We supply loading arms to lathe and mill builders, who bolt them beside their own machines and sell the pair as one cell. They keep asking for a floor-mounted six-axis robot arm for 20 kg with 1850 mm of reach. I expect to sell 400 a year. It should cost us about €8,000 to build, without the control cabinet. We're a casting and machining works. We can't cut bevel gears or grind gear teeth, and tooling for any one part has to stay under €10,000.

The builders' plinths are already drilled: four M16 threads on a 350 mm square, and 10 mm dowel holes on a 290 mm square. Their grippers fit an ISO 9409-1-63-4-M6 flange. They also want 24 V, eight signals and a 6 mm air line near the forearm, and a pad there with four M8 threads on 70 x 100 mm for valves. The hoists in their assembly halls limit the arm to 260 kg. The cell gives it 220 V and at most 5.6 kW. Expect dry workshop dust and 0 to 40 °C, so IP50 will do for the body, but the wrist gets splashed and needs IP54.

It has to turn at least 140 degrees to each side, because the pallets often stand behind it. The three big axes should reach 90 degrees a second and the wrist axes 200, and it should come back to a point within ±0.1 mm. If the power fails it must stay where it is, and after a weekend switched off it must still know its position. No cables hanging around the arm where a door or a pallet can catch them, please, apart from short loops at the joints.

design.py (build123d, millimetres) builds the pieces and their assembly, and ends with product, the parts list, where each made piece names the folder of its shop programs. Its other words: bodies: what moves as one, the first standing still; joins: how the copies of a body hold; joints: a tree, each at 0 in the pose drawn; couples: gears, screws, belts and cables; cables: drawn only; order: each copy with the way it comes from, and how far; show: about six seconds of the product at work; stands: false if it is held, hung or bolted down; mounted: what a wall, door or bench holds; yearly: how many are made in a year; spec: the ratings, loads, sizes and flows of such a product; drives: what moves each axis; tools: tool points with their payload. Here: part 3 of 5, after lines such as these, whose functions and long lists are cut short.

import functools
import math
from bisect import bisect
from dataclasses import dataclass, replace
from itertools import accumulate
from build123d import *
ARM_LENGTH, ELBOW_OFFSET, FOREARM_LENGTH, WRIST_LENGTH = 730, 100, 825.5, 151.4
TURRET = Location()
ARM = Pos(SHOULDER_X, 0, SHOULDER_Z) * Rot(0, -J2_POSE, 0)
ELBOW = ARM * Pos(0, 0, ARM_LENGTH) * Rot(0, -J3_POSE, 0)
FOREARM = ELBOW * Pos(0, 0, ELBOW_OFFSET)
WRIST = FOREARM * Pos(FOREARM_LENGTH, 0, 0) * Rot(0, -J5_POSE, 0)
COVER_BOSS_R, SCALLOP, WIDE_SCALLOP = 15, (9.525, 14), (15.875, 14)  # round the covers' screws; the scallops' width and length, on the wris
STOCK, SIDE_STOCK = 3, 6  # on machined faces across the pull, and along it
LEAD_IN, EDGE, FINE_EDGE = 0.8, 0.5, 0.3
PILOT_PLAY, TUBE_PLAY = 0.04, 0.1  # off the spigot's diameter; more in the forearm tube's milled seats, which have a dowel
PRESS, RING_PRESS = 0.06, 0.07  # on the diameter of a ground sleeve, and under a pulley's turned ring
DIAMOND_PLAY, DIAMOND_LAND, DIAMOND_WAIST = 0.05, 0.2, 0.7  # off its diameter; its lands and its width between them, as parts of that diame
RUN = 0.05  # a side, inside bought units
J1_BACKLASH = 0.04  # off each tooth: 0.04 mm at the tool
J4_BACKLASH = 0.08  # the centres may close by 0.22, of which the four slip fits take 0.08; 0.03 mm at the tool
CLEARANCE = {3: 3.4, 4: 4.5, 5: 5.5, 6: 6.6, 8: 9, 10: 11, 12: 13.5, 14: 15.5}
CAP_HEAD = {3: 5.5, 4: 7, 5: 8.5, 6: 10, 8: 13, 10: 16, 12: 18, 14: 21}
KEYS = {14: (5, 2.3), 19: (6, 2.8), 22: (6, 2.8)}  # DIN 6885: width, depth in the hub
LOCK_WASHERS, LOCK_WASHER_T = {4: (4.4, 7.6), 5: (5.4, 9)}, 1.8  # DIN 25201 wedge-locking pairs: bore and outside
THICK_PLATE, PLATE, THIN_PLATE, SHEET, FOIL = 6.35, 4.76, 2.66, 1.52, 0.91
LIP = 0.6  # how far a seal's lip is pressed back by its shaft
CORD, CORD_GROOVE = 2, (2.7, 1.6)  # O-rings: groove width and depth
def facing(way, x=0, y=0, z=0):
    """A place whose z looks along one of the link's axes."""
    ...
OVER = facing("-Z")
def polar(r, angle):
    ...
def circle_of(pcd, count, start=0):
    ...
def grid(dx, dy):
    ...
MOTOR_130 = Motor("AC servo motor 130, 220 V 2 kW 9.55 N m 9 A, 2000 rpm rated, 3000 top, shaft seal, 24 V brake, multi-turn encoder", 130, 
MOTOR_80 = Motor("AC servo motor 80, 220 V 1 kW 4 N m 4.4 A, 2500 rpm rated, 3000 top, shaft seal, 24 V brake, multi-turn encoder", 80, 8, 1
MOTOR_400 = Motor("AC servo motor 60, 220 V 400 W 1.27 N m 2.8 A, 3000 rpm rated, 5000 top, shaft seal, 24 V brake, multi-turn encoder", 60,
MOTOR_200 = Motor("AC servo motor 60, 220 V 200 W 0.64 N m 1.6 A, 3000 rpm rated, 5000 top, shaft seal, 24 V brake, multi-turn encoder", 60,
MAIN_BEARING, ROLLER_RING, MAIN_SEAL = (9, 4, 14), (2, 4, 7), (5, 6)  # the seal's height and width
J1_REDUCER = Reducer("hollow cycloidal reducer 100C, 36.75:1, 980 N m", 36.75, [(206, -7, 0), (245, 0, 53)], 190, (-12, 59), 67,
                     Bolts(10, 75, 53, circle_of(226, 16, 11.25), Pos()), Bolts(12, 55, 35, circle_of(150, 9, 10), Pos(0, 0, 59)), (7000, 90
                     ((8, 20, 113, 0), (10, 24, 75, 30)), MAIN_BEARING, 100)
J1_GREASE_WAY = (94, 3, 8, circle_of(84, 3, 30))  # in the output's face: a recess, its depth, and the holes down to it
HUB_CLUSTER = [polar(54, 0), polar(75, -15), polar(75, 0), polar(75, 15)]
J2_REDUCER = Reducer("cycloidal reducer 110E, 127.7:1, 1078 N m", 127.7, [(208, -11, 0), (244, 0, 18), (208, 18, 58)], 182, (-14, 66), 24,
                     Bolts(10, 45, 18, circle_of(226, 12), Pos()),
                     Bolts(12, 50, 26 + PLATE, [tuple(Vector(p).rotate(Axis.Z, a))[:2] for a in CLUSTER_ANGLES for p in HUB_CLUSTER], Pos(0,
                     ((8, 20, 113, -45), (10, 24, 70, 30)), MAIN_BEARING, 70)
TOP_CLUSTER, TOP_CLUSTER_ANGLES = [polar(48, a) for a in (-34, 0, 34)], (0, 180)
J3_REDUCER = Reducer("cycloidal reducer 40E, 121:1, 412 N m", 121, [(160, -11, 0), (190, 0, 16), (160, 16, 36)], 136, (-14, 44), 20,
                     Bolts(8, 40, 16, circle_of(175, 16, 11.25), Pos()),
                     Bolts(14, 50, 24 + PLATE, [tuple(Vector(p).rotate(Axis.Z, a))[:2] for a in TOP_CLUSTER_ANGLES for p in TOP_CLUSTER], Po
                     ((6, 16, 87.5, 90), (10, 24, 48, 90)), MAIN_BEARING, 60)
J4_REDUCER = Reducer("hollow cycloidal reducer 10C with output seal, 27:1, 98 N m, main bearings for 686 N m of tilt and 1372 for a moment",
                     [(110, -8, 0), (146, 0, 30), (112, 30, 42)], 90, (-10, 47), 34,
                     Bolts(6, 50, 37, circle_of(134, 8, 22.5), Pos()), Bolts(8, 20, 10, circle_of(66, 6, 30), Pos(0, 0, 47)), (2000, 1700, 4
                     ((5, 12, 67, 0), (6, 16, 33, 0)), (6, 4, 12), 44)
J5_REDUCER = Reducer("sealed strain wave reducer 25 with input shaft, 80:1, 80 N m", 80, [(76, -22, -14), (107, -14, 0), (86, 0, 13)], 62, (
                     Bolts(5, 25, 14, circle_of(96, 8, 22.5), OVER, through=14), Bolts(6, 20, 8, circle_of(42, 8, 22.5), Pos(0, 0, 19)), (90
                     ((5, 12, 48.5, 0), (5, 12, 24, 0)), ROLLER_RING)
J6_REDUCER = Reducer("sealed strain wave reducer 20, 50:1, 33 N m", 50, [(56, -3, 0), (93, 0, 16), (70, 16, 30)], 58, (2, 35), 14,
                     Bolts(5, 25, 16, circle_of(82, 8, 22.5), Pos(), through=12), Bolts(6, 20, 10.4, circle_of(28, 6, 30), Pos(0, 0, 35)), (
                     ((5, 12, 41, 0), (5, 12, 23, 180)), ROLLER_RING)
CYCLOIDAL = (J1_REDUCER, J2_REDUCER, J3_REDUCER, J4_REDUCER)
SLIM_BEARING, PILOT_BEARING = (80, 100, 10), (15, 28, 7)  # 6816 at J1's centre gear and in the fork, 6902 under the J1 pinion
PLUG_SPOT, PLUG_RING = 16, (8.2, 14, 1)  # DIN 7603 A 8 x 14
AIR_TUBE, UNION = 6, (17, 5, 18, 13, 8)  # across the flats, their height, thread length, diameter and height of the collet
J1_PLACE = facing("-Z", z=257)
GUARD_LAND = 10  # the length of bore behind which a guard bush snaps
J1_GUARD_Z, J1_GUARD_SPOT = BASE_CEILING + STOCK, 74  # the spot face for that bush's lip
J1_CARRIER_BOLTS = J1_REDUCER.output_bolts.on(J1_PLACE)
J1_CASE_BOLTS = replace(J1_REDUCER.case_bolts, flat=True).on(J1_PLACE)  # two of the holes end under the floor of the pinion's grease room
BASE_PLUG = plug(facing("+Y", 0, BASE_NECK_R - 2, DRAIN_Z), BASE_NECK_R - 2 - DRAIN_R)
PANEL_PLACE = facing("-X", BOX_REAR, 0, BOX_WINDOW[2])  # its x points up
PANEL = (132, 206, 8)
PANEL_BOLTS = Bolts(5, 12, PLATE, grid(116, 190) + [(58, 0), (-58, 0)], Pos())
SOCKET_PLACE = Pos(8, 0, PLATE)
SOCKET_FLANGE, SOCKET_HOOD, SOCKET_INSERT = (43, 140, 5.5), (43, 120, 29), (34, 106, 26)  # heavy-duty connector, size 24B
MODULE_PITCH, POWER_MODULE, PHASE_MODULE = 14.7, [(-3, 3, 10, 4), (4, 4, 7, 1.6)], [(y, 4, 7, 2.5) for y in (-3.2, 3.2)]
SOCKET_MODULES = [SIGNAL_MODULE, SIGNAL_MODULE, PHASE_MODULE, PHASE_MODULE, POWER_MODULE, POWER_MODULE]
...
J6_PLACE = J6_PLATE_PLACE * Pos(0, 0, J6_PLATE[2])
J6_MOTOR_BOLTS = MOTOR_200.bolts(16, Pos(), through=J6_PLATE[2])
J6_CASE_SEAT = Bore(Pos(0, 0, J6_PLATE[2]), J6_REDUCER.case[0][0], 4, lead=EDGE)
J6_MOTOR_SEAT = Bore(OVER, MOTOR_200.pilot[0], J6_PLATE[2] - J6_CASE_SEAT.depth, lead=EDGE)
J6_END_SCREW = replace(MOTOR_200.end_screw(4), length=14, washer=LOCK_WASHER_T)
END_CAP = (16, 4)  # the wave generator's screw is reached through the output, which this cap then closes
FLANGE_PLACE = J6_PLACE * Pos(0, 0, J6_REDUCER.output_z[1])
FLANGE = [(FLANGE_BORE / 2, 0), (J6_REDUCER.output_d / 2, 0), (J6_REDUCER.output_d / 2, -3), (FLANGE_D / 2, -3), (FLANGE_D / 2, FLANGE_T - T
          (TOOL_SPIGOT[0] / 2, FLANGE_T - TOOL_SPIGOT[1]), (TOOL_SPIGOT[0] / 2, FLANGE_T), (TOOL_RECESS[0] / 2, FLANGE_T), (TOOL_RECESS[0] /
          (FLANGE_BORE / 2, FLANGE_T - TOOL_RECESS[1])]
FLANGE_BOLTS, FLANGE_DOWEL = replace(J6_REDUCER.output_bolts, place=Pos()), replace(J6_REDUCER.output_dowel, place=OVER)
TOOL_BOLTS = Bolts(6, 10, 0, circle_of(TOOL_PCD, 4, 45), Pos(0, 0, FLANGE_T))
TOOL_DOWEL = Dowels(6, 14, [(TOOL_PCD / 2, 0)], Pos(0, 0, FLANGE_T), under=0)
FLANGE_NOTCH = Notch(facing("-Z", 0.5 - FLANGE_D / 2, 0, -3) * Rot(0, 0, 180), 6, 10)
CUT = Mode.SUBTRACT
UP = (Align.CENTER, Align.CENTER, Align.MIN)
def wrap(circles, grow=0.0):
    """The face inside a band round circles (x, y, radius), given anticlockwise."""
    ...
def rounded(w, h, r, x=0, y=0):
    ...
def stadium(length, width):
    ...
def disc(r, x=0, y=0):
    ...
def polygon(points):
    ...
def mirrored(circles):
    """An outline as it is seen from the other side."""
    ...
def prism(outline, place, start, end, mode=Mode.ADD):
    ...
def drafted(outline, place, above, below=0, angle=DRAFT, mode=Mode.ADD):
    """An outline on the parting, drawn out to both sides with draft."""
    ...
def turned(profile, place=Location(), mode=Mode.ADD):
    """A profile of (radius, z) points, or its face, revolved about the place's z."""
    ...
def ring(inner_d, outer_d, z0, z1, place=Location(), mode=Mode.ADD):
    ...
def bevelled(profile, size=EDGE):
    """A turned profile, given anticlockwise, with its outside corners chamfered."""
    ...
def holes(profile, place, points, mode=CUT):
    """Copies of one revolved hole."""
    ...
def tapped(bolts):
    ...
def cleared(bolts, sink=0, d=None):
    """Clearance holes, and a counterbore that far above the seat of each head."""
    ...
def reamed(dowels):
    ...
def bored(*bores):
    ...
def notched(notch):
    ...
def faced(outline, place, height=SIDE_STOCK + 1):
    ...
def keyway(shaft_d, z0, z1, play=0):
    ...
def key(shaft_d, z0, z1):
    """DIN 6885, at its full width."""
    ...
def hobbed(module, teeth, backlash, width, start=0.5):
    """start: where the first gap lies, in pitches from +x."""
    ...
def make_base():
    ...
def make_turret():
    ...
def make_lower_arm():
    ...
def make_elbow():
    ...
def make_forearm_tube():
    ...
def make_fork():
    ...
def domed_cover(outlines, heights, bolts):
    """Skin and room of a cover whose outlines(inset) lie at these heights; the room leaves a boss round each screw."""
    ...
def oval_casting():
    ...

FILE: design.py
@functools.cache
def side_casting():
    rows = [(-STOCK, SIDE_COVER_ROWS[0][1] - 0.4), *SIDE_COVER_ROWS[1:]]
    outlines = lambda inset: [wrap(mirrored([(0, 0, BARREL_R - drawn), tip]), -inset) for (_, drawn), tip in zip(rows, SIDE_COVER_TIP)]
    return domed_cover(outlines, [h for h, _ in rows], SIDE_COVER_BOLTS)


@functools.cache
def hatch_casting():
    length, width, r = HATCH
    rows = [(-STOCK, -0.4), *HATCH_COVER_ROWS[1:]]
    outlines = lambda inset: [rounded(length - 2 * (drawn + inset), width - 2 * (drawn * 0.8 + inset), r - drawn * 0.6 - inset) for _, drawn in rows]
    return domed_cover(outlines, [h for h, _ in rows], HATCH_BOLTS)


def scallops(casting, bolts):
    """For each screw, a place on its head's seat whose x points to the nearest part of the rim."""
    rim = casting[0].faces().sort_by(Axis.Z)[0].outer_wire()
    for x, y in bolts.points:
        out = rim.closest_points(Vertex(x, y, -STOCK))[0] - (x, y, -STOCK)
        yield Pos(x, y, bolts.grip) * Rot(0, 0, math.degrees(math.atan2(out.Y, out.X)))


def machined_cover(casting, bolts, scallop, rebate=None):
    with BuildPart() as cover:
        add(casting[0])
        add(casting[1], mode=CUT)
        faced(disc(1000), OVER)
        if rebate:
            faced(rebate, Location(), REBATE[1])
        cleared(bolts)
        for place in scallops(casting, bolts):
            prism(Pos(scallop[1] / 2) * stadium(sum(scallop), scallop[0]), place, 0, 60, CUT)
    return cover.part


def make_wrist_cover():
    return machined_cover(oval_casting(), OVAL_BOLTS, SCALLOP, wrap(FORK_OUTLINE, -REBATE[0]))


def make_side_cover():
    return machined_cover(side_casting(), SIDE_COVER_BOLTS, WIDE_SCALLOP)


def make_rear_cover():
    return machined_cover(hatch_casting(), HATCH_BOLTS, WIDE_SCALLOP)


# ================================================================ turned pieces
def pinion_blank(p):
    """Its profile, without the screw's hole and the groove at the end of the keyway."""
    tip, bore, (hub_d, end) = p.module * (p.teeth / 2 + 1), p.motor.shaft[0] / 2, p.hub
    levels = [0, *accumulate(-length for _, length in p.stub)]
    stub = [(d / 2, z) for (d, _), *ends in zip(p.stub, levels, levels[1:]) for z in ends]
    return [(0, p.foot), *stub[::-1], (tip, 0), (tip, p.width), (hub_d / 2, p.width), (hub_d / 2, end), (bore, end), (bore, p.floor), (0, p.floor)]


def key_relief_d(shaft_d):
    return shaft_d + 2 * KEYS[shaft_d][1] + 1.4


def pulley_r(teeth):
    return teeth * BELT_PITCH / (2 * math.pi) - BELT_CORD


def pulley_blank(teeth):
    """Its profile, without the screw's hole and the groove at the end of the keyway."""
    r, hub_r, bore_r = pulley_r(teeth), (PULLEY_HUB[0] + RING_PRESS * (teeth == MOTOR_PULLEY_TEETH)) / 2, MOTOR_400.shaft[0] / 2
    rim_r = round(r) + PULLEY_RIM[0]
    return [(bore_r, -PULLEY_RIM[1]), (rim_r, -PULLEY_RIM[1]), (rim_r, 0), (r, 0), (r, PULLEY_W), (hub_r, PULLEY_W), (hub_r, PULLEY_HUB[1]),
            (0, PULLEY_HUB[1]), (0, PULLEY_FLOOR), (bore_r, PULLEY_FLOOR)]


def groove_wall(teeth, inset=0.0):
    """One belt groove on +x, from tip to tip; with inset, the way of a cutter of that radius."""
    (depth, bottom_r, angle, tip_r), r = PULLEY_GROOVE, pulley_r(teeth)
    centre, along, across = Vector(r - depth + bottom_r, 0), Vector(polar(1, angle)), Vector(polar(1, angle + 90))
    beside = centre + across * (bottom_r + tip_r)
    flank = math.sqrt((r - tip_r + RUN) ** 2 - beside.dot(across) ** 2) - beside.dot(along)
    tip = beside + along * flank
    round_tip = [tip + way.normalized() * (tip_r + inset) for way in (tip, tip.normalized() - across, -across)]
    foot = centre + across * (bottom_r - inset)
    flip = lambda p: Vector(p.X, -p.Y)
    return [Edge.make_three_point_arc(*round_tip), Edge.make_line(round_tip[-1], foot), Edge.make_three_point_arc(foot, centre - (bottom_r - inset, 0), flip(foot)),
            Edge.make_line(flip(foot), flip(round_tip[-1])), Edge.make_three_point_arc(*map(flip, round_tip[::-1]))]


J4_WHEEL = [(J4_WHEEL_BORE / 2, 0), (J4_MODULE * (J4_WHEEL_TEETH / 2 + 1), 0), (J4_MODULE * (J4_WHEEL_TEETH / 2 + 1), J4_WHEEL_W), (J4_WHEEL_BORE / 2, J4_WHEEL_W)]
RING_R = pulley_blank(MOTOR_PULLEY_TEETH)[1][0]
PULLEY_RING = [(PULLEY_HUB[0] / 2, 0), (RING_R, 0), (RING_R, PULLEY_RIM[1]), (PULLEY_HUB[0] / 2, PULLEY_RIM[1])]


def make_centre_gear():
    with BuildPart() as gear:
        turned(bevelled(CENTRE_GEAR))
        cleared(GEAR_BOLTS, sink=GEAR_W - GEAR_BOLTS.grip)
        hobbed(J1_MODULE, CENTRE_TEETH, J1_BACKLASH, GEAR_W)
    return gear.part

def pinion(p):
    shaft_d = p.motor.shaft[0]
    with BuildPart() as gear:
        turned(bevelled(pinion_blank(p)))
        ring(0, CLEARANCE[p.screw.d], p.foot, p.floor, mode=CUT)
        ring(0, key_relief_d(shaft_d), p.floor, p.floor + KEY_RELIEF, mode=CUT)
        keyway(shaft_d, p.floor, p.hub[1])
        hobbed(p.module, p.teeth, p.backlash, p.width, start=0)
    return gear.part


def make_j1_pinion():
    return pinion(J1_PINION)


def make_j4_wheel():
    with BuildPart() as wheel:
        turned(bevelled(J4_WHEEL))
        cleared(J4_WHEEL_BOLTS)
        hobbed(J4_MODULE, J4_WHEEL_TEETH, J4_BACKLASH, J4_WHEEL_W)
    return wheel.part


def make_j4_pinion():
    return pinion(J4_PINION)


def pulley(teeth):
    shaft_d, wall = MOTOR_400.shaft[0], groove_wall(teeth)
    outside = Vector(pulley_r(teeth) + 2, 0)
    groove = Solid.extrude(Face(Wire([*wall, Edge.make_line(wall[-1] @ 1, outside), Edge.make_line(outside, wall[0] @ 0)])), (0, 0, PULLEY_W))
    with BuildPart() as wheel:
        turned(bevelled(pulley_blank(teeth), FINE_EDGE))
        cleared(PULLEY_BOLT)
        ring(0, key_relief_d(shaft_d), PULLEY_FLOOR - KEY_RELIEF, PULLEY_FLOOR, mode=CUT)
        keyway(shaft_d, -PULLEY_RIM[1], PULLEY_FLOOR, PULLEY_KEY_PLAY)
        add([Rot(0, 0, 360 * k / teeth) * groove for k in range(teeth)], mode=CUT)
    return wheel.part


def make_motor_pulley():
    return pulley(MOTOR_PULLEY_TEETH)


def make_j5_pulley():
    return pulley(J5_PULLEY_TEETH)


def lathe_piece(profile, *cleared_for, edge=EDGE):
    with BuildPart() as piece:
        turned(bevelled(profile, edge))
        for bolts, sink in cleared_for:
            cleared(bolts, sink)
    return piece.part


def make_pulley_ring():
    return lathe_piece(PULLEY_RING, edge=FINE_EDGE)


def make_j1_sleeve():
    return lathe_piece(J1_SLEEVE)


def make_j4_sleeve():
    groove_d, width = J4_GUARD_GROOVE
    with BuildPart() as sleeve:
        turned(bevelled(J4_SLEEVE))
        ring(0, groove_d, GUARD_LAND, GUARD_LAND + width, Pos(0, 0, J4_SLEEVE_END), CUT)
    return sleeve.part


def make_j1_stop_block():
    return lathe_piece(STOP_BLOCK, (STOP_BLOCK_BOLT, 0))


def make_j4_collar():
    return lathe_piece(COLLAR, (J4_REDUCER.case_bolts, COLLAR_SINK))


def make_gland_plate():
    return lathe_piece(GLAND, (GLAND_BOLTS, 0))


def make_journal():
    return lathe_piece(JOURNAL, (JOURNAL_BOLTS, 0))


OUTPUT_BOLTS = J4_REDUCER.output_bolts.on(Pos(0, 0, ELBOW_FRONT - TUBE_START))
OUTPUT_DOWEL = replace(J4_REDUCER.output_dowel, length=2 * (OUTPUT_PLATE[-1][1] - OUTPUT_PLATE[0][1]), place=Pos(0, 0, OUTPUT_PLATE[-1][1]), under=0)  # reamed right through


def make_output_plate():
    with BuildPart() as plate:
        turned(bevelled(OUTPUT_PLATE))
        cleared(OUTPUT_BOLTS, sink=9)
        tapped(TUBE_BOLTS)
        reamed(TUBE_DOWEL)
        reamed(OUTPUT_DOWEL)
    return plate.part


def make_tool_flange():
    with BuildPart() as flange:
        turned(bevelled(FLANGE))
        cleared(FLANGE_BOLTS, sink=FLANGE_BOLTS.d)
        tapped(TOOL_BOLTS)
        reamed(TOOL_DOWEL)
        reamed(FLANGE_DOWEL)
        notched(FLANGE_NOTCH)
    return flange.part


# ================================================================ milled and moulded pieces
def j6_outline():
    length, width, _, corner = J6_PLATE
    with BuildSketch() as outline:
        Rectangle(length, width)
        chamfer(outline.vertices(), corner)
    return outline.face()


def make_j6_plate():
    thickness = J6_PLATE[2]
    with BuildPart() as plate:
        prism(j6_outline(), Location(), 0, thickness)
        bored(J6_CASE_SEAT, J6_MOTOR_SEAT)
        cleared(J6_PLATE_BOLTS)
        tapped(J6_MOTOR_BOLTS)
        tapped(J6_REDUCER.case_bolts.on(Pos(0, 0, thickness)))
        reamed(J6_PLATE_HOLE)
        prism(stadium(*J6_SLOT), J6_SLOT_PLACE, -J6_PLATE_HOLE.reamed, 1, CUT)
        reamed(J6_REDUCER.case_dowel.other_side.on(Pos(0, 0, thickness)))
        notched(J6_PLATE_NOTCH)
    return plate.part


def core_outline():
    return stadium(*(size - TUBE_PLAY for size in BUMPER_CORE))


def make_bumper_core():
    with BuildPart() as core:
        prism(core_outline(), Location(), -BUMPER_FOOT, BUMPER[2])
        cleared(BUMPER_BOLTS, sink=BUMPER_FOOT + BUMPER[2] - BUMPER_BOLTS.grip)
    return core.part


def bracket_outline():
    (start, end), half = BRACKET_ARC, PAD[0] / 2
    at = lambda radius, angle: Vector(polar(radius, angle))
    sides = [Edge.make_three_point_arc(at(r, start), at(r, (start + end) / 2), at(r, end)) for r in (BRACKET_R - half, BRACKET_R + half)]
    nose = Edge.make_three_point_arc(at(BRACKET_R - half, start), at(BRACKET_R, start) + at(half, start - 90), at(BRACKET_R + half, start))
    return Face(Wire([*sides, nose, Edge.make_line(at(BRACKET_R - half, end), at(BRACKET_R + half, end))]))


def make_j2_stop_bracket():
    with BuildPart() as bracket:
        prism(bracket_outline(), Location(), 0, BRACKET_T)
        cleared(BRACKET_BOLTS, sink=BRACKET_T - BRACKET_BOLTS.grip)
        tapped(PAD_BOLTS.on(J2_PAD_PLACE))
        reamed(BRACKET_DOWEL_HOLES)
    return bracket.part


def make_stop_pad():
    body, flange, flange_h = PAD_BUSH
    seat, tight, height = PAD_BOLTS.grip - flange_h, body / 2 - 0.15, PAD[2]
    with BuildPart() as pad:
        drafted(rounded(*PAD[:2], PAD_R), Location(), height, angle=2)
        holes([(0, 0), (tight, 0), (tight, seat), (flange / 2 + 0.25, seat), (flange / 2 + 0.25, height), (0, height)], Location(), PAD_BOLTS.points)
    return pad.part


def rubber_sleeve(outline, core, height):
    """It is stretched over its steel core."""
    with BuildPart() as sleeve:
        drafted(outline, Location(), height, angle=0.6)
        drafted(core, Pos(0, 0, height) * OVER, height, angle=0.6, mode=CUT)
    return sleeve.part


def make_stop_sleeve():
    return rubber_sleeve(disc(STOP_SLEEVE_D / 2), disc((STOP_PIN[0] - STRETCH) / 2), STOP_PIN[1] - STOP_FLANGE[1])


def make_j3_bumper():
    return rubber_sleeve(stadium(*BUMPER[:2]), stadium(*(size - STRETCH / 2 for size in BUMPER_CORE)), BUMPER[2])


def grommet(d, cable_holes, foot=None):
    top = Pos(0, 0, GROMMET_T) * OVER
    with BuildPart() as bung:
        drafted(disc(d / 2), Location(), GROMMET_T, angle=1)
        if foot:
            drafted(disc((foot[0] + GROMMET_GRIP) / 2), Location(), foot[1], angle=1)
        for name, (x, y) in cable_holes.items():
            drafted(disc((HARNESS[name] - HOLE_GRIP / 2) / 2, x, -y), top, GROMMET_T, angle=0.8, mode=CUT)
    return bung.part


def make_harness_grommet():
    return grommet(CLAMP_BORE + GROMMET_GRIP, HARNESS_HOLES, GROMMET_FOOT)


def make_elbow_grommet():
    return grommet(GLAND_SEAT.d + GROMMET_GRIP / 2, BUNDLE)


def make_neck_grommet():
    return grommet(FORK_BORE + GROMMET_GRIP, NECK_HOLES)


def make_journal_grommet():
    return grommet(JOURNAL_BORE + GROMMET_GRIP, JOURNAL_HOLES)


# ================================================================ pieces of sheet and plate
def flat_piece(outline, thickness, cleared_for=(), tapped_for=(), windows=()):
    with BuildPart() as piece:
        prism(outline, Location(), 0, thickness)
        for window in windows:
            prism(window, Location(), 0, thickness, CUT)
        for bolts in cleared_for:
            cleared(bolts)
        for bolts in tapped_for:
            tapped(bolts)
    return piece.part


def make_connector_panel():
    window = rounded(SOCKET_INSERT[0] + 2, SOCKET_INSERT[1] + 2, 3, SOCKET_PLACE.position.X)
    return flat_piece(rounded(*PANEL), PLATE, [PANEL_BOLTS], [SOCKET_BOLTS, TRAY_BOLTS, PANEL_AIR], [window])


def make_base_cover():
    return flat_piece(disc(BASE_COVER_D / 2), SHEET, [BASE_COVER_BOLTS])


def make_wrist_gasket():
    """Notched round the screws, so that they stand outside the sealing band."""
    outer, inner = GASKET_INSETS
    with BuildPart() as gasket:
        prism(wrap(FORK_OUTLINE, -outer), Location(), 0, GASKET_T)
        prism(wrap(FORK_OUTLINE, -inner), Location(), 0, GASKET_T, CUT)
        for place in scallops(oval_casting(), OVAL_BOLTS):
            prism(Pos(5) * stadium(10 + CLEARANCE[OVAL_BOLTS.d], CLEARANCE[OVAL_BOLTS.d]), place, -OVAL_BOLTS.grip, 0, CUT)
    return gasket.part


def make_rating_plate():
    return flat_piece(rounded(*LABEL), FOIL, [LABEL_BOLTS])


def make_conduit_plate():
    return flat_piece(rounded(*CONDUIT_PLATE), PLATE, [CONDUIT_PLATE_BOLTS], windows=[disc(FITTING_THREAD[0] / 2 + 0.25)])


def washer_plate(cluster, margin, d):
    """It spreads the pressure of a cluster's screw heads over the casting."""
    return flat_piece(wrap([(x, y, margin) for x, y in cluster]), PLATE, windows=[disc(CLEARANCE[d] / 2, x, y) for x, y in cluster])


def make_hub_washer():
    return washer_plate(HUB_CLUSTER, WASHER_MARGIN, J2_HUB_BOLTS.d)


def make_upper_hub_washer():
    return washer_plate(TOP_CLUSTER, TOP_WASHER_MARGIN, J3_HUB_BOLTS.d)


def make_arm_strap():
    return flat_piece(stadium(*STRAP), THIN_PLATE, [STRAP_BOLTS])


def make_j5_motor_plate():
    slots = [Pos(x, y) * stadium(CLEARANCE[5] + MOTOR_PLATE_SLOT, CLEARANCE[5]) for x, y in MOTOR_PLATE_BOLTS.points]  # for the belt's tension
    return flat_piece(rounded(*MOTOR_PLATE), THICK_PLATE, tapped_for=[J5_MOTOR_BOLTS], windows=[disc(MOTOR_400.pilot[0] / 2 + 0.25), *slots])


def saddle_outline():
    with BuildSketch() as outline:
        RectangleRounded(SADDLE[0], 2 * SADDLE[2], 3)
        Circle(SADDLE_CROWN_R)
        Circle(SADDLE_ROUGH / 2, mode=CUT)
        split(bisect_by=Plane.XZ, keep=Keep.BOTTOM)
    return outline.face()


def seat_outline():
    with BuildSketch() as outline:
        RectangleRounded(SADDLE[0], 2 * SADDLE_SEAT_H, 3)
        Circle(SADDLE_ROUGH / 2, mode=CUT)
        split(bisect_by=Plane.XZ, keep=Keep.TOP)
    return outline.face()


def conduit_clamp(outline):
    """One half, with its bore cut from both sides as far as the rib. No edge is left for the conduit to rub on."""
    r, half, mouth, crest, rib = SADDLE_BORE / 2, SADDLE[1] / 2, SADDLE_MOUTH_R, SADDLE_RIB[0] / 2, SADDLE_RIB[1] / 2
    side = [(0, half + 1), (r + 2 * mouth, half + 1), (r + 2 * mouth, half), (r, half), (r, rib), (crest + rib, rib)]
    with BuildSketch() as bore:
        Polygon(*[(x, -z) for x, z in side], *side[::-1], align=None)
        fillet([v for v in bore.vertices() if math.isclose(v.X, r) and math.isclose(abs(v.Y), half)], mouth)
        with Locations((crest + rib, 0)):
            Circle(rib, mode=CUT)
    with BuildPart() as clamp:
        prism(outline, SADDLE_AXIS, -half, half)
        turned(bore.face(), SADDLE_AXIS, CUT)
        tapped(SADDLE_BOLTS)
        cleared(SADDLE_BOLTS)
    return clamp.part


def make_conduit_saddle():
    return conduit_clamp(saddle_outline())


def make_saddle_seat():
    return conduit_clamp(seat_outline())


def jaw_outline(keep):
    """One half of the harness clamp. The one behind the split has the tab that is screwed down."""
    with BuildSketch() as outline:
        Circle(CLAMP_R)
        RectangleRounded(2 * CLAMP_EARS[0], CLAMP_EARS[1], 1)
        with Locations((-CLAMP_TAB[0] / 2, 0)):
            RectangleRounded(*CLAMP_TAB, CLAMP_BOSS_R)
        Circle(CLAMP_BORE / 2, mode=CUT)
        split(bisect_by=Plane.YZ, keep=keep)
        chamfer(outline.vertices().sort_by_distance((0, 0))[:2], LEAD_IN)  # so that the split doesn't nip the rubber
    return outline.face()


def make_harness_clamp():
    return flat_piece(jaw_outline(Keep.BOTTOM), CLAMP_T, [CLAMP_FOOT_BOLTS], [CLAMP_BOLTS])


def make_clamp_cap():
    return flat_piece(jaw_outline(Keep.TOP), CLAMP_T, [CLAMP_BOLTS])


TRAY_HOLES = [(p.position.X, p.position.Y) for p in BOARD_BOLTS.on(TRAY_PLACE.inverse() * BOARD_PLACE).heads]


def make_battery_tray():
    """A channel: one leg is screwed to the panel, and the other carries the harness clamp."""
    (width, length, leg), t = TRAY, THIN_PLATE
    with BuildPart() as tray:
        with BuildSketch(Plane.XZ) as profile:
            Polygon((0, 0), (length, 0), (length, leg), (length - t, leg), (length - t, t), (t, t), (t, leg), (0, leg), align=None)
            fillet(profile.vertices().group_by(Axis.Y)[1], t)
            fillet(profile.vertices().group_by(Axis.Y)[0], 2 * t)
        extrude(amount=width / 2, both=True)
        with Locations(*TRAY_HOLES):
            Cylinder(STANDOFF[0] / 2, t, align=UP, mode=CUT)
        cleared(TRAY_BOLTS.on(TRAY_PLACE.inverse()))
        cleared(TRAY_CLAMP_BOLTS)
    return tray.part


def make_battery_board():
    pegs = [disc(CELL_PEGS[0] / 2, x + u, y + v) for x, y in CELLS for u, v in CELL_PEGS[1]]
    return flat_piece(rounded(*BOARD[:2], BOARD_CORNER), BOARD[2], windows=[disc(1.6, x, y) for x, y in BOARD_BOLTS.points] + pegs)


# ================================================================ bought units, modelled to their outside sizes
def motor_section(m):
    """A square, relieved at the corners for the screws. On the large frame the round stator shows between two ribs at each corner."""
    relief = m.pcd / 2 / math.sqrt(2) - CAP_HEAD[m.screw] / 2 - 1.5
    with BuildSketch() as outline:
        Rectangle(m.frame, m.frame)
        with Locations(*grid(2 * relief + m.frame, 2 * relief + m.frame)):
            RectangleRounded(m.frame, m.frame, 0.07 * m.frame, mode=CUT)
        if m.frame == 130:
            with PolarLocations(m.frame / 2, 4):
                Rectangle(20, 54, mode=CUT)
                with GridLocations(0, 70, 1, 2):
                    Rectangle(7, 4, mode=CUT)
            Circle(m.frame / 2 - 0.5)
    return outline.face()


def motor_plug(place, d, length):
    ring(0, d, -length, -length / 2, place)
    ring(0, 0.8 * d, -length / 2, 0, place)


def angled_plug(mouth, d, length):
    """A round plug that stands on the motor's side, with its outlet at a right angle."""
    x, y, z = mouth.position
    motor_plug(facing("+X", x + 0.4 * d, 0, z), d, length)
    ring(0, 0.55 * d, y, 0, mouth)


@functools.cache
def make_stator(m):
    with BuildPart() as stator:
        prism(rounded(m.frame, m.frame, 0.09 * m.frame), Location(), -m.flange, 0)
        prism(motor_section(m), Location(), -m.stator, -m.flange)
        ring(0, m.pilot[0] - PILOT_PLAY, 0, m.pilot[1])
        ring(0, m.shaft[0] + 2 * RUN, -m.stator, m.pilot[1], mode=CUT)
        ring(0, 0.5 * m.frame + 1, 6 - m.stator - RUN, -m.flange - 6 + RUN, mode=CUT)
        cleared(m.bolts(0, Location()))
        if m.frame == 80:
            for place in m.plugs:
                motor_plug(place, 18, 14)
    return stator.part


@functools.cache
def make_rotor(m):
    d, length = m.shaft
    with BuildPart() as rotor:
        turned(bevelled([(0, 8 - m.length), (d / 2 - PILOT_PLAY / 2, 8 - m.length), (d / 2 - PILOT_PLAY / 2, length), (0, length)]))
        ring(0, 0.5 * m.frame, 6 - m.stator, -m.flange - 6)
        ring(0, 0.55 * m.frame, -m.stator - 8, -m.stator - 4)  # brake disc
        ring(0, 0.45 * m.frame, 8 - m.length, 10 - m.length)  # code disc
        key(d, m.pilot[1] + 6, length - 2)
        tapped(m.end_screw(0))
    return rotor.part


@functools.cache
def make_brake(m):
    with BuildPart() as brake:
        prism(motor_section(m), Location(), -m.stator - m.brake, -m.stator)
        ring(0, m.shaft[0] + 2 * RUN, -m.length, 0, mode=CUT)
        ring(0, 0.55 * m.frame + 2, -m.stator - 8.3, -m.stator - 3.7, mode=CUT)
        if m.frame == 130:
            angled_plug(m.plugs[0], 34, 58)
    return brake.part


@functools.cache
def make_encoder(m):
    r, front, edge = 0.39 * m.frame, m.encoder - m.length, 0.04 * m.frame
    with BuildPart() as encoder:
        turned([(0, -m.length), (r - edge, -m.length), (r, edge - m.length), (r, front), (0, front)])
        if m.frame == 130:
            prism(wrap([(0, 0, 34), (38, 0, 24)]), Location(), edge - m.length, front)  # the lobe that carries the plug
            angled_plug(m.plugs[1], 28, 42)
            for x, y in circle_of(92, 4, 45):  # the cap's screws, each in a scallop
                prism(wrap([(x, y, 7), (1.2 * x, 1.2 * y, 7)]), Location(), -m.length, front - 8, CUT)
                ring(0, CAP_HEAD[4], front - 12, front - 8, Pos(x, y))
        if m.frame == 60:
            for place in m.plugs:
                motor_plug(place, 13, 8)
        ring(0, 0.45 * m.frame + 4, 6 - m.length, front, mode=CUT)
    return encoder.part

def race_places(r):
    """Where a reducer's main bearings begin along its axis."""
    back, front, width = r.case[0][1], r.case[-1][2], r.race[2]
    return [back + 2, front - MAIN_SEAL[1] - 2 - width] if r in CYCLOIDAL else [front - 2 - width]


def input_d(r):
    return {J1_REDUCER.name: 88, J4_REDUCER.name: 54, J6_REDUCER.name: 24}.get(r.name, r.bore)


def make_reducer_case(r):
    (pilot_d, back, _), front, (inward, outward, width) = r.case[0], r.case[-1][2], r.race
    with BuildPart() as case:
        for d, z0, z1 in r.case:
            ring(0, d - PILOT_PLAY, z0, z1)
        if r in CYCLOIDAL:
            ring(0, r.output_d + 1, back, front, mode=CUT)
            ring(r.output_d - 2 * inward + 4, r.output_d + 2, race_places(r)[0] + width, race_places(r)[1])  # the pin ring
            ring(0, r.output_d + 2 * MAIN_SEAL[0], front - MAIN_SEAL[1], front, mode=CUT)
        else:
            ring(0, r.output_d + 0.6, r.output_z[0] - 1, front, mode=CUT)
            ring(0, input_d(r) + 2 * RUN, back, front, mode=CUT)
        if r.o_ring:
            ring(pilot_d - 2 * CORD_GROOVE[1], pilot_d, back / 2 - CORD_GROOVE[0] / 2, back / 2 + CORD_GROOVE[0] / 2, mode=CUT)
        for z in race_places(r):
            ring(0, r.output_d + 2 * outward, z, z + width, mode=CUT)
        cleared(r.case_bolts)
        pin = r.case_dowel
        ring(0, pin.d - pin.under, back - front, 0, pin.place * Pos(*pin.points[0]), CUT)
    return case.part


def make_reducer_bearing(r):
    inward, outward, width = r.race
    with BuildPart() as bearing:
        ring(r.output_d - 2 * inward, r.output_d + 2 * outward, 0, width)
    return bearing.part


def make_reducer_seal(r):
    return make_lip_seal((r.output_d - PILOT_PLAY, r.output_d + 2 * MAIN_SEAL[0], MAIN_SEAL[1]))


def input_profile(r):
    """The outside of a reducer's input: (diameter, from z, to z)."""
    d, back = input_d(r), r.output_z[0]
    if r is J1_REDUCER:
        top = TURRET_Z - GEAR_PLACE.position.Z
        return [(GEAR_SPIGOT[0] - PILOT_PLAY, top - GEAR_SPIGOT[1] + 0.5, top), (132, top, top + GEAR_BOLTS.through), (d, top, 20), (d + 10, 6, 16)]
    if r is J4_REDUCER:
        rear = J4_WHEEL_PLACE.position.X - ELBOW_FRONT
        return [(J4_WHEEL_BORE - PILOT_PLAY, rear - 5, rear), (d, rear, 20), (d + 10, 8, 16)]
    if r in CYCLOIDAL:
        motor, screw, face = (MOTOR_130, J2_END_SCREW, J2_PLACE.position.Y - J2_MOTOR_PLACE.position.Y) if r is J2_REDUCER else (
            MOTOR_80, J3_END_SCREW, J3_PLACE.position.Y - J3_MOTOR_PLACE.position.Y)
        end = face + motor.shaft[1]
        return [(motor.shaft[0] + 16, face + motor.pilot[1] + 4, end + 5), (d, end, end + screw.grip), (d + 10, 12, 24)]
    wave = (r.output_d - 10 - 2 * RUN, back + 2, back + 11)
    if r is J5_REDUCER:
        return [(d - PILOT_PLAY, J5_PLACE.position.Y - BELT_BAY_Y - MOTOR_400.shaft[1], back + 11), wave]
    end = MOTOR_200.shaft[1] - J6_PLATE[2]
    return [(d, -3, end - 1), (d - 4, end - 1, end + J6_END_SCREW.grip), wave]


def input_bolts(r):
    """The threads in the back of an input that carries a gear or a pulley."""
    _, end, shoulder = input_profile(r)[0]
    if r is J5_REDUCER:
        return replace(PULLEY_BOLT, place=facing("-Z", z=end))
    return (GEAR_BOLTS if r is J1_REDUCER else J4_WHEEL_BOLTS).on(facing("-Z", z=shoulder))


def make_reducer_input(r):
    steps = input_profile(r)
    with BuildPart() as shaft:
        for d, z0, z1 in steps:
            ring(0, d, z0, z1)
        if r in (J1_REDUCER, J4_REDUCER):
            ring(0, r.bore, steps[0][1], r.output_z[1], mode=CUT)
            tapped(input_bolts(r))
        elif r is J5_REDUCER:
            key(r.bore, steps[0][1] + 2, r.case[0][1] - 2)
            tapped(input_bolts(r))
        else:
            motor, screw = {J2_REDUCER.name: (MOTOR_130, J2_END_SCREW), J3_REDUCER.name: (MOTOR_80, J3_END_SCREW)}.get(r.name, (MOTOR_200, J6_END_SCREW))
            end = steps[1][2] - screw.grip
            ring(0, motor.shaft[0], steps[0][1], end, mode=CUT)
            keyway(motor.shaft[0], steps[0][1], end - 1.5)
            ring(0, CLEARANCE[screw.d], end, r.output_z[1], mode=CUT)
    return shaft.part


def make_reducer_output(r):
    (back, front), (inward, _, width), races = r.output_z, r.race, race_places(r)
    with BuildPart() as output:
        turned(bevelled([(0, back), ((r.output_d - PILOT_PLAY) / 2, back), ((r.output_d - PILOT_PLAY) / 2, front), (0, front)]))
        ring(r.output_d - 2 * inward - 2 * RUN, r.output_d + 1, races[0] - RUN, races[-1] + width + RUN, mode=CUT)
        for d, z0, z1 in input_profile(r):
            ring(0, d + 2 * RUN, z0 - RUN, z1 + RUN, mode=CUT)
        if r.o_ring:
            ring(r.o_ring, r.o_ring + 2 * CORD_GROOVE[0], front - CORD_GROOVE[1], front, mode=CUT)
            ring(0, r.bore + 2 * RUN, back, front, mode=CUT)
        if r is J1_REDUCER:
            recess_d, depth, d, points = J1_GREASE_WAY
            ring(0, recess_d, front - depth, front, mode=CUT)
            holes([(0, 0), (d / 2, 0), (d / 2, front), (0, front)], Location(), points)
        if r is J6_REDUCER:
            ring(0, END_CAP[0], input_profile(r)[1][2], front, mode=CUT)
        tapped(r.output_bolts)
        reamed(r.output_dowel.other_side if r.closed else r.output_dowel)
    return output.part


def make_lip_seal(size):
    inner, outer, width = size[0] / 2, size[1] / 2, size[2]
    with BuildPart() as seal:
        turned([(inner, 0), (outer, 0), (outer, width), (outer - 1.5, width), (outer - 1.5, 2), (inner + 2, 2), (inner + 2, width - 1), (inner - LIP, width - 1),
                (inner - LIP, width - 2), (inner, width - 3)])
    return seal.part


def make_o_ring(bore, cord):
    with BuildPart() as o_ring:
        Torus((bore + cord) / 2, cord / 2)
    return o_ring.part


def make_bearing_ring(size, outer):
    bore, d, width = size
    middle = (bore + d) / 2
    steps = [(middle + 2, d, 0, width), (middle - 2, d, 2, width - 2)]
    with BuildPart() as race:
        if outer:
            for step in steps:
                ring(*step)
        else:
            ring(bore, middle - 1, 0, width)
            ring(middle - 2 - 2 * RUN, d, 2 - RUN, width - 2 + RUN, mode=CUT)
    return race.part


def make_belt():
    wheels = [(J5_MOTOR_PLACE.position.X, 0, pulley_r(MOTOR_PULLEY_TEETH)), (FOREARM_LENGTH, 0, pulley_r(J5_PULLEY_TEETH))]
    with BuildPart() as belt:  # its teeth are left off
        prism(wrap(wheels, BELT_BACK), Location(), 0, BELT_W)
        prism(wrap(wheels), Location(), 0, BELT_W, CUT)
    return belt.part


def make_socket():
    with BuildPart() as socket:
        prism(rounded(*SOCKET_FLANGE[:2], 5), Location(), 0, SOCKET_FLANGE[2])
        prism(rounded(*SOCKET_HOOD[:2], 8), Location(), 0, SOCKET_HOOD[2])
        prism(rounded(*SOCKET_INSERT[:2], 3), Location(), -SOCKET_INSERT[2], 0)
        prism(rounded(*SOCKET_INSERT[:2], 3), Location(), 6, SOCKET_HOOD[2], CUT)
        for k, module in enumerate(SOCKET_MODULES):
            for y, count, pitch, d in module:
                with Locations((0, (k - 2.5) * MODULE_PITCH + y, 6)):
                    with GridLocations(pitch, 0, count, 1):
                        Cylinder(d / 2, 15, align=UP)
        cleared(replace(SOCKET_BOLTS, place=Location()))
    return socket.part


def make_earth_terminal():
    d, thickness, offset = TERMINAL
    with BuildPart() as terminal:
        prism(wrap([(-offset, 0, 2.3), (0, 0, d / 2)]), Location(), 0, thickness)
        ring(0, 4, 0, TERMINAL_MOUTH.position.Z, Pos(-offset, 0))
        ring(0, 4.6, -12, 0, TERMINAL_MOUTH)
        cleared(replace(EARTH_BOLT, place=Location()))
    return terminal.part


def make_bush(bore, body, flange, flange_h, length):
    """Its flange is at the top."""
    with BuildPart() as bush:
        turned([(bore / 2, 0), (body / 2, 0), (body / 2, length - flange_h), (flange / 2, length - flange_h), (flange / 2, length), (bore / 2, length)])
    return bush.part


def make_guard_bush(name):
    """Its lip lies on z = 0, and is rounded where the cables run over it. Each finger stands between two slits, and ends in a barb."""
    (seat, bore, lip), grip, (catch, ramp), (count, width, slit) = GUARD_BUSHES[name], GUARD_GRIP, GUARD_BARB, GUARD_FINGERS
    r, length = (seat - GUARD_PLAY) / 2, grip + ramp
    span, gap = math.degrees(width / r), math.degrees(slit / r)
    profile = polygon([(bore / 2, -length), (r - LEAD_IN, -length), (r, -grip), (r, 0), (lip / 2, 0), (lip / 2, 4), (bore / 2, 4)])
    barb = Solid.revolve(Plane.XZ * polygon([(r - LEAD_IN, -length), (seat / 2 + catch, -grip), (r, -grip)]), span, Axis.Z)
    cutter = Solid.revolve(Plane.XZ * polygon([(0, -length), (lip / 2, -length), (lip / 2, 0), (0, 0)]), gap, Axis.Z)
    with BuildPart() as bush:
        turned(profile.fillet_2d(3, profile.vertices().sort_by_distance((bore / 2, 4))[:1]))
        for finger in (Rot(0, 0, 360 * k / count) for k in range(count)):
            add(finger * barb)
            for side in (-gap, span):
                add(finger * Rot(0, 0, side) * cutter, mode=CUT)
    return bush.part


def make_end_cap():
    with BuildPart() as cap:
        ring(0, END_CAP[0] + LIP, -END_CAP[1], 0)
        ring(0, END_CAP[0] - 3, -END_CAP[1], -1.5, mode=CUT)
    return cap.part


def make_air_union():
    flats, flats_h, thread, collet_d, collet_h = UNION
    with BuildPart() as union:
        with BuildSketch():
            RegularPolygon(flats / 2, 6, major_radius=False)
        extrude(amount=flats_h)
        ring(0, PANEL_AIR.d, -thread, 0)
        ring(0, collet_d, flats_h, flats_h + collet_h)
        ring(0, AIR_TUBE, -thread, flats_h + collet_h, mode=CUT)
        ring(AIR_TUBE - 2, AIR_TUBE + 1, -4, -1)  # the stop for both tubes
    return union.part


def make_signal_socket():
    side, thickness, (front_d, front), (back_d, back) = USER_SOCKET
    with BuildPart() as socket:
        prism(rounded(side, side, 3), Location(), 0, thickness)
        ring(0, back_d, -back, 0)
        ring(front_d - 3, front_d, thickness, front)
        with Locations(*((x, y, thickness) for x, y in circle_of(10, 8) + circle_of(3.4, 2))):
            Cylinder(0.5, 7, align=UP)
        cleared(USER_BOLTS)
    return socket.part


def make_conduit_fitting():
    d, length, thread, bore = FITTING
    with BuildPart() as fitting:
        turned(bevelled([(bore / 2, -thread), (FITTING_THREAD[0] / 2, -thread), (FITTING_THREAD[0] / 2, 0), (d / 2 - 2, 0), (d / 2 - 2, 14), (d / 2, 14), (d / 2, length),
                         (CONDUIT_D / 2 + 0.3, length), (CONDUIT_D / 2 + 0.3, 10), (bore / 2, 10)], 1))
        with BuildSketch():
            RegularPolygon(d / 2, 6, major_radius=False)
            Circle(d / 2 - 4, mode=CUT)
        extrude(amount=9)
    return fitting.part


def make_nut(d, flats, height):
    with BuildPart() as nut:
        with BuildSketch():
            RegularPolygon(flats / 2, 6, major_radius=False)
            Circle(d / 2, mode=CUT)
        extrude(amount=height)
    return nut.part


@functools.cache
def make_screw(kind, d, length):
    head_d, head_h = (CAP_HEAD[d], d) if kind == "ISO4762" else (1.9 * d if d < 6 else 1.75 * d, 0.55 * d)
    with BuildPart() as screw:
        top = 0.9 if kind == "ISO4762" else 0.5
        turned([(0, -length), (d / 2, -length), (d / 2, 0), (head_d / 2, 0), (head_d / 2, head_h * (top if top > 0.5 else 0.2)), (top * head_d / 2, head_h), (0, head_h)])
        with BuildSketch(Plane.XY.offset(head_h)):
            RegularPolygon((0.4 if kind == "ISO4762" else 0.25) * d, 6, major_radius=False)
        extrude(amount=-0.4 * d, mode=CUT)
    return screw.part


@functools.cache
def make_pin(d, length, bore=0):
    with BuildPart() as pin:
        ring(bore, d, 0, length)
    return pin.part


@functools.cache
def make_diamond_pin(d, length):
    """A round shank, and a head that is relieved to two lands on y."""
    r, head, land, waist = d / 2, (d - DIAMOND_PLAY) / 2, DIAMOND_LAND * d / 2, DIAMOND_WAIST * d / 2
    with BuildPart() as pin:
        turned([(0, 0), (r - EDGE, 0), (r, EDGE), (r, length / 2), (head, length / 2), (head, length - LEAD_IN), (head - LEAD_IN, length), (0, length)])
        for turn in (0, 180):
            prism(polygon([(land, r), (waist, 0), (land, -r), (d, -r), (d, r)]), Rot(0, 0, turn), length / 2, length, CUT)
    return pin.part


# ================================================================ where the pieces lie in the robot
PANEL_AT, LABEL_AT = PANEL_PLACE, LABEL_PLACE
CONDUIT_PLATE_AT, PAD_AT, STOPS_AT = TURRET * CONDUIT_PLATE_PLACE, TURRET * J2_PLACE * J2_PAD_PLACE, [TURRET * place for place in STOP_PLACES]
FITTINGS_AT = [CONDUIT_PLATE_AT * Pos(0, 0, PLATE), ELBOW * GLAND_PLACE * Pos(0, 0, GLAND_BOSS[1])]
TRAY_AT, SADDLES_AT = PANEL_AT * TRAY_PLACE, [ARM * place for place in SADDLE_PLACES]
CLAMPS_AT, TRAY_NUTS = [TURRET * CLAMP_PLACE, TRAY_AT * TRAY_CLAMP_PLACE], TRAY_CLAMP_BOLTS.on(TRAY_AT)
GROMMETS_AT = [place * Pos(0, 0, -GROMMET_FOOT[1]) * Rot(0, 0, turn) for place, turn in zip(CLAMPS_AT, (0, TRAY_GROMMET_TURN))]
UNIONS_AT, USER_AT = [PANEL_AT * PANEL_AIR.place, ELBOW * ELBOW_AIR.place], ELBOW * USER_PLACE
GUARDS_AT = {"J1 guard bush": facing("-Z", z=J1_GUARD_Z), "J4 guard bush": FOREARM * TUBE_PLACE * facing("-Z", z=J4_SLEEVE_END)}
PULLEYS_AT = [FOREARM * facing("+Y", J5_MOTOR_PLACE.position.X, PULLEY_Y, 0), FOREARM * facing("+Y", FOREARM_LENGTH, PULLEY_Y, 0)]
MOTORS = {"J1": (MOTOR_130, TURRET * J1_MOTOR_PLACE), "J2": (MOTOR_130, TURRET * J2_MOTOR_PLACE), "J3": (MOTOR_80, ELBOW * J3_MOTOR_PLACE),
          "J4": (MOTOR_400, ELBOW * J4_MOTOR_PLACE), "J5": (MOTOR_400, FOREARM * J5_MOTOR_PLACE), "J6": (MOTOR_200, WRIST * J6_PLATE_PLACE)}
# Each reducer: where its case lies, and where its output does
REDUCERS = {"J1": (J1_REDUCER, TURRET * J1_PLACE, J1_PLACE), "J2": (J2_REDUCER, TURRET * J2_PLACE, ARM * J2_ARM_PLACE),
            "J3": (J3_REDUCER, ELBOW * J3_PLACE, ARM * J3_ARM_PLACE), "J4": (J4_REDUCER, ELBOW * J4_PLACE, FOREARM * J4_FOREARM_PLACE),
            "J5": (J5_REDUCER, FOREARM * J5_PLACE, WRIST * J5_WRIST_PLACE), "J6": (J6_REDUCER, WRIST * J6_PLACE, WRIST * J6_PLACE)}
O_RING_BORES = {}
for axis in ("J1", "J2", "J3", "J4"):
    (unit, case_at, output_at), (motor, motor_at) = REDUCERS[axis], MOTORS[axis]
    O_RING_BORES[f"{axis} case O-ring"] = (round(unit.case[0][0] - 2 * CORD_GROOVE[1], 1), CORD, [case_at * Pos(0, 0, unit.case[0][1] / 2)])
    O_RING_BORES[f"{axis} output O-ring"] = (unit.o_ring, CORD, [output_at * Pos(0, 0, unit.output_z[1] - CORD_GROOVE[1] + CORD / 2)])
    O_RING_BORES[f"{axis} motor O-ring"] = (motor.pilot[0], motor.cord, [motor_at * Pos(0, 0, motor.cord / 2)])

# The cap screws of the joints are class 12.9, but only those that go into steel and bear on steel or iron take that class's torque.
# Every screw that goes into aluminium, or whose head bears on it, is tightened to no more than
#   M3 1.2   M4 2.5   M5 5   M6 10   M8 24   M10 48   M14 100 N m, which gives 2, 3.2, 5.3, 9, 16, 26 and 40 kN.
# That is under 250 MPa beneath a head, and half or less of what strips its thread in the castings, which are A356 heat treated to T6.
# All but the plugs and the earth screw are set with threadlocker, and the elbow's covers, the connector panel, the base cover,
# the J6 plate, the journal, the J6 reducer's case and the J5 reducer's case and output are bedded on liquid gasket; neither is drawn
SCREWS = {
    "Base cover screw": [BASE_COVER_BOLTS.on(BASE_COVER_PLACE)],
    "Earth screw": [EARTH_BOLT],
    "Base plug": [BASE_PLUG],
    "Panel screw": [PANEL_BOLTS.on(PANEL_AT)],
    "Socket screw": [SOCKET_BOLTS.on(PANEL_AT)],
    "Tray screw": [TRAY_BOLTS.on(PANEL_AT)],
    "Board screw": [BOARD_BOLTS.on(PANEL_AT * BOARD_PLACE)],
    "Rating plate screw": [LABEL_BOLTS.on(LABEL_AT)],
    "J1 carrier screw": [J1_CARRIER_BOLTS],
    "J1 case screw": [J1_CASE_BOLTS.on(TURRET)],
    "Centre gear screw": [GEAR_BOLTS.on(TURRET * GEAR_PLACE)],
    "J1 motor screw": [J1_MOTOR_BOLTS.on(TURRET)],
    "J1 pinion screw": [J1_PINION.screw.on(MOTORS["J1"][1])],
    "J2 motor screw": [J2_MOTOR_BOLTS.on(TURRET)],
    "J2 case screw": [J2_CASE_BOLTS.on(TURRET)],
    "J2 input screw": [J2_END_SCREW.on(MOTORS["J2"][1])],
    "Stop block screw": [STOP_BLOCK_BOLT.on(place) for place in STOPS_AT],
    "Stop bracket screw": [BRACKET_BOLTS.on(TURRET * J2_PLACE)],
    "Pad screw": [PAD_BOLTS.on(PAD_AT)],
    "Conduit plate screw": [CONDUIT_PLATE_BOLTS.on(CONDUIT_PLATE_AT)],
    "Clamp screw": [CLAMP_BOLTS.on(place) for place in CLAMPS_AT],
    "Clamp foot screw": [CLAMP_FOOT_BOLTS.on(CLAMPS_AT[0]), TRAY_NUTS],
    "Turret plug": [p.on(TURRET) for p in TURRET_PLUGS],
    "J2 hub screw": [J2_HUB_BOLTS.on(ARM)],
    "J3 hub screw": [J3_HUB_BOLTS.on(ARM)],
    "Arm plug": [p.on(ARM) for p in ARM_PLUGS],
    "Strap screw": [STRAP_BOLTS.on(ARM * place) for place in STRAP_PLACES],
    "Saddle screw": [SADDLE_BOLTS.on(place) for place in SADDLES_AT],
    "Bumper screw": [BUMPER_BOLTS.on(ARM * BUMPER_PLACE)],
    "J3 case screw": [J3_CASE_BOLTS.on(ELBOW)],
    "J3 motor screw": [J3_MOTOR_BOLTS.on(ELBOW)],
    "J3 input screw": [J3_END_SCREW.on(MOTORS["J3"][1])],
    "J4 case screw": [J4_CASE_BOLTS.on(ELBOW)],
    "J4 motor screw": [J4_MOTOR_BOLTS.on(ELBOW)],

    "J4 pinion screw": [J4_PINION.screw.on(MOTORS["J4"][1])],
    "J4 wheel screw": [J4_WHEEL_BOLTS.on(ELBOW * J4_WHEEL_PLACE)],
    "Gland screw": [GLAND_BOLTS.on(ELBOW * GLAND_PLACE)],
    "Signal socket screw": [USER_BOLTS.on(USER_AT)],
    "Side cover screw": [SIDE_COVER_BOLTS.on(ELBOW * SIDE_COVER_PLACE)],
    "Rear cover screw": [HATCH_BOLTS.on(ELBOW * HATCH_PLACE)],
    "Elbow plug": [p.on(ELBOW) for p in ELBOW_PLUGS],
    "J4 output screw": [OUTPUT_BOLTS.on(FOREARM * TUBE_PLACE)],
    "Tube screw": [TUBE_BOLTS.on(FOREARM * TUBE_PLACE)],
    "Fork screw": [FORK_BOLTS.on(FOREARM * TUBE_PLACE)],
    "J5 case screw": [J5_CASE_BOLTS.on(FOREARM)],
    "J5 motor screw": [J5_MOTOR_BOLTS.on(FOREARM * J5_MOTOR_PLACE)],
    "Motor plate screw": [MOTOR_PLATE_BOLTS.on(FOREARM * J5_MOTOR_PLACE)],
    "Pulley screw": [PULLEY_BOLT.on(place) for place in PULLEYS_AT],
    "Wrist cover screw": [OVAL_BOLTS.on(FOREARM * place) for place in OVAL_PLACES],
    "J5 output screw": [J5_OUTPUT_BOLTS.on(WRIST)],
    "Journal screw": [JOURNAL_BOLTS.on(WRIST * JOURNAL_PLACE)],
    "J6 plate screw": [J6_PLATE_BOLTS.on(WRIST * J6_PLATE_PLACE)],
    "J6 motor screw": [J6_MOTOR_BOLTS.on(WRIST * J6_PLATE_PLACE)],
    "J6 case screw": [J6_REDUCER.case_bolts.on(WRIST * J6_PLACE)],
    "J6 input screw": [J6_END_SCREW.on(MOTORS["J6"][1])],
    "Flange screw": [FLANGE_BOLTS.on(WRIST * FLANGE_PLACE)],
}
DOWELS = {"Bracket dowel": BRACKET_DOWELS.on(TURRET * J2_PLACE), "Tube dowel": TUBE_DOWEL.on(FOREARM * TUBE_PLACE),
          "Fork dowel": FORK_DOWEL.on(FOREARM * TUBE_PLACE), "J6 plate dowel": J6_PLATE_DOWELS.on(WRIST * J6_PLATE_PLACE),
          **{f"{axis} case dowel": unit.case_dowel.on(case_at) for axis, (unit, case_at, _) in REDUCERS.items()},
          **{f"{axis} output dowel": unit.output_dowel.on(output_at) for axis, (unit, _, output_at) in REDUCERS.items()}}
LOCKED = {f"{joint} lock washer": f"{joint} screw" for joint in ("Base cover", "Tray", "J6 input")}
UNDER_SCREWS = {"Pad bush": "Pad screw", "Motor plate washer": "Motor plate screw",
                **{f"{link} plug ring": f"{link} plug" for link in ("Base", "Turret", "Arm", "Elbow")}, **LOCKED}


def placed(piece, places):
    return [piece.moved(place) for place in places]


def screws(name):
    first = SCREWS[name][0]
    return placed(make_screw(first.kind, first.d, first.length), [head for bolts in SCREWS[name] for head in bolts.heads])


def under_screws(name):
    """A bush or a sealing ring for each screw of a kind."""
    sets = SCREWS[UNDER_SCREWS[name]]
    piece = make_bush(PAD_BOLTS.d + 0.4, *PAD_BUSH, PAD_BOLTS.grip) if "bush" in name else make_pin(*PLUG_RING[1:], PLUG_RING[0])
    return placed(piece, [bolts.place * Pos(x, y) for bolts in sets for x, y in bolts.points])


def washers(name):
    bolts, = SCREWS[UNDER_SCREWS[name]]
    bore, d = LOCK_WASHERS[bolts.d] if name in LOCKED else SLOT_WASHER[:2]
    return placed(make_pin(d, bolts.washer, bore), [head * Pos(0, 0, -bolts.washer) for head in bolts.heads])


def dowels(name):
    """A diamond pin is turned so that its lands look round the joint's axis."""
    pins = DOWELS[name]
    pin = (make_diamond_pin if pins.diamond else make_pin)(pins.d, pins.length)
    return placed(pin, [pins.place * Pos(x, y, -pins.length / 2) * Rot(0, 0, math.degrees(math.atan2(y, x))) for x, y in pins.points])


def o_rings(name):
    bore, cord, places = O_RING_BORES[name]
    return placed(make_o_ring(bore, cord), places)


def motor_part(make, motor):
    return placed(make(motor), [place for m, place in MOTORS.values() if m is motor])


def reducer_bearings(axis):
    unit, case_at, _ = REDUCERS[axis]
    return placed(make_reducer_bearing(unit), [case_at * Pos(0, 0, z) for z in race_places(unit)])


def reducer_seal(axis):
    unit, case_at, _ = REDUCERS[axis]
    return case_at * Pos(0, 0, unit.case[-1][2]) * OVER * make_reducer_seal(unit)


def reducer_input(axis):
    """The input, keyed as the motor's shaft is where that enters it."""
    unit, case_at, _ = REDUCERS[axis]
    return case_at * Rot(0, 0, -90 * (axis == "J2")) * make_reducer_input(unit)


SLIM_BEARINGS_AT = [TURRET * GEAR_PLACE * Pos(0, 0, GEAR_SHOULDER), FOREARM * J5_BEARING_SEAT.place * OVER]
J1_PINION_AT, J4_PINION_AT = MOTORS["J1"][1] * J1_PINION.place, MOTORS["J4"][1] * J4_PINION.place
PILOT_BEARING_AT = J1_PINION_AT * Pos(0, 0, J1_PINION.foot)

if __name__ == "__main__":
    assembly = Compound(children=[
        Location() * make_base(),  # Base-1
        BASE_COVER_PLACE * make_base_cover(),  # Base cover-1
        EARTH_PLACE * make_earth_terminal(),  # Earth terminal-1
        PANEL_AT * make_connector_panel(),  # Connector panel-1
        PANEL_AT * SOCKET_PLACE * make_socket(),  # Socket-1
        TRAY_AT * make_battery_tray(),  # Battery tray-1
        *placed(make_pin(*STANDOFF, 3), [TRAY_AT * Pos(x, y) for x, y in TRAY_HOLES]),  # Standoff
        PANEL_AT * BOARD_PLACE * make_battery_board(),  # Battery board-1
        LABEL_AT * make_rating_plate(),  # Rating plate-1
        J1_SLEEVE_PLACE * make_j1_sleeve(),  # J1 sleeve-1
        GUARDS_AT["J1 guard bush"] * make_guard_bush("J1 guard bush"),  # J1 guard bush-1
        *placed(make_air_union(), UNIONS_AT),  # Air union
        TURRET * make_turret(),  # Turret-1
        *placed(make_harness_grommet(), GROMMETS_AT),  # Harness grommet
        *placed(make_harness_clamp(), CLAMPS_AT),  # Harness clamp
        *placed(make_clamp_cap(), CLAMPS_AT),  # Clamp cap
        *placed(make_nut(*CLAMP_NUT), [TRAY_NUTS.place * Pos(x, y) * OVER for x, y in TRAY_NUTS.points]),  # Clamp nut
        TURRET * GEAR_PLACE * make_centre_gear(),  # Centre gear-1
        J1_PINION_AT * make_j1_pinion(),  # J1 pinion-1
        TURRET * J1_SEAL_SEAT.place * Pos(0, 0, -J1_SEAL[2]) * make_lip_seal(J1_SEAL),  # J1 sleeve seal-1
        *placed(make_bearing_ring(SLIM_BEARING, True), SLIM_BEARINGS_AT),  # Bearing outer ring
        *placed(make_bearing_ring(SLIM_BEARING, False), SLIM_BEARINGS_AT),  # Bearing inner ring
        PILOT_BEARING_AT * make_bearing_ring(PILOT_BEARING, True),  # Pilot outer ring-1
        PILOT_BEARING_AT * make_bearing_ring(PILOT_BEARING, False),  # Pilot inner ring-1
        STOPS_AT[0] * make_j1_stop_block(),  # J1 stop block-1
        STOPS_AT[1] * make_j1_stop_block(),  # J2 stop block-1
        *placed(make_stop_sleeve(), [place * Pos(0, 0, STOP_FLANGE[1]) for place in STOPS_AT]),  # Stop sleeve
        TURRET * J2_PLACE * make_j2_stop_bracket(),  # J2 stop bracket-1
        PAD_AT * make_stop_pad(),  # Stop pad-1
        CONDUIT_PLATE_AT * make_conduit_plate(),  # Conduit plate-1
        *placed(make_conduit_fitting(), FITTINGS_AT),  # Conduit fitting
        CONDUIT_PLATE_AT * OVER * make_nut(*FITTING_NUT),  # Fitting nut-1
        ARM * make_lower_arm(),  # Lower arm-1
        *placed(make_hub_washer(), [ARM * place for place in WASHER_PLACES]),  # Hub washer
        *placed(make_upper_hub_washer(), [ARM * place for place in TOP_WASHER_PLACES]),  # Upper hub washer
        *placed(make_arm_strap(), [ARM * place for place in STRAP_PLACES]),  # Arm strap
        *placed(make_conduit_saddle(), SADDLES_AT),  # Conduit saddle
        *placed(make_saddle_seat(), SADDLES_AT),  # Saddle seat
        ARM * BUMPER_PLACE * make_j3_bumper(),  # J3 bumper-1
        ARM * BUMPER_PLACE * make_bumper_core(),  # Bumper core-1
        ELBOW * make_elbow(),  # Elbow-1
        ELBOW * SIDE_COVER_PLACE * make_side_cover(),  # Side cover-1
        ELBOW * HATCH_PLACE * make_rear_cover(),  # Rear cover-1
        ELBOW * GLAND_PLACE * make_gland_plate(),  # Gland plate-1
        ELBOW * ELBOW_GROMMET_PLACE * make_elbow_grommet(),  # Elbow grommet-1
        USER_AT * make_signal_socket(),  # Signal socket-1
        ELBOW * J4_WHEEL_PLACE * make_j4_wheel(),  # J4 wheel-1
        J4_PINION_AT * make_j4_pinion(),  # J4 pinion-1
        ELBOW * J4_SEAL_SEAT.place * Pos(0, 0, -J4_SEAL[2]) * make_lip_seal(J4_SEAL),  # J4 sleeve seal-1
        ELBOW * J4_PLACE * make_j4_collar(),  # J4 collar-1
        FOREARM * TUBE_PLACE * make_output_plate(),  # Output plate-1
        FOREARM * TUBE_PLACE * make_j4_sleeve(),  # J4 sleeve-1
        GUARDS_AT["J4 guard bush"] * make_guard_bush("J4 guard bush"),  # J4 guard bush-1
        FOREARM * TUBE_PLACE * make_forearm_tube(),  # Forearm tube-1
        FOREARM * make_fork(),  # Fork-1
        FOREARM * NECK_GROMMET_PLACE * make_neck_grommet(),  # Neck grommet-1
        *placed(make_wrist_cover(), [FOREARM * place for place in OVAL_PLACES]),  # Wrist cover
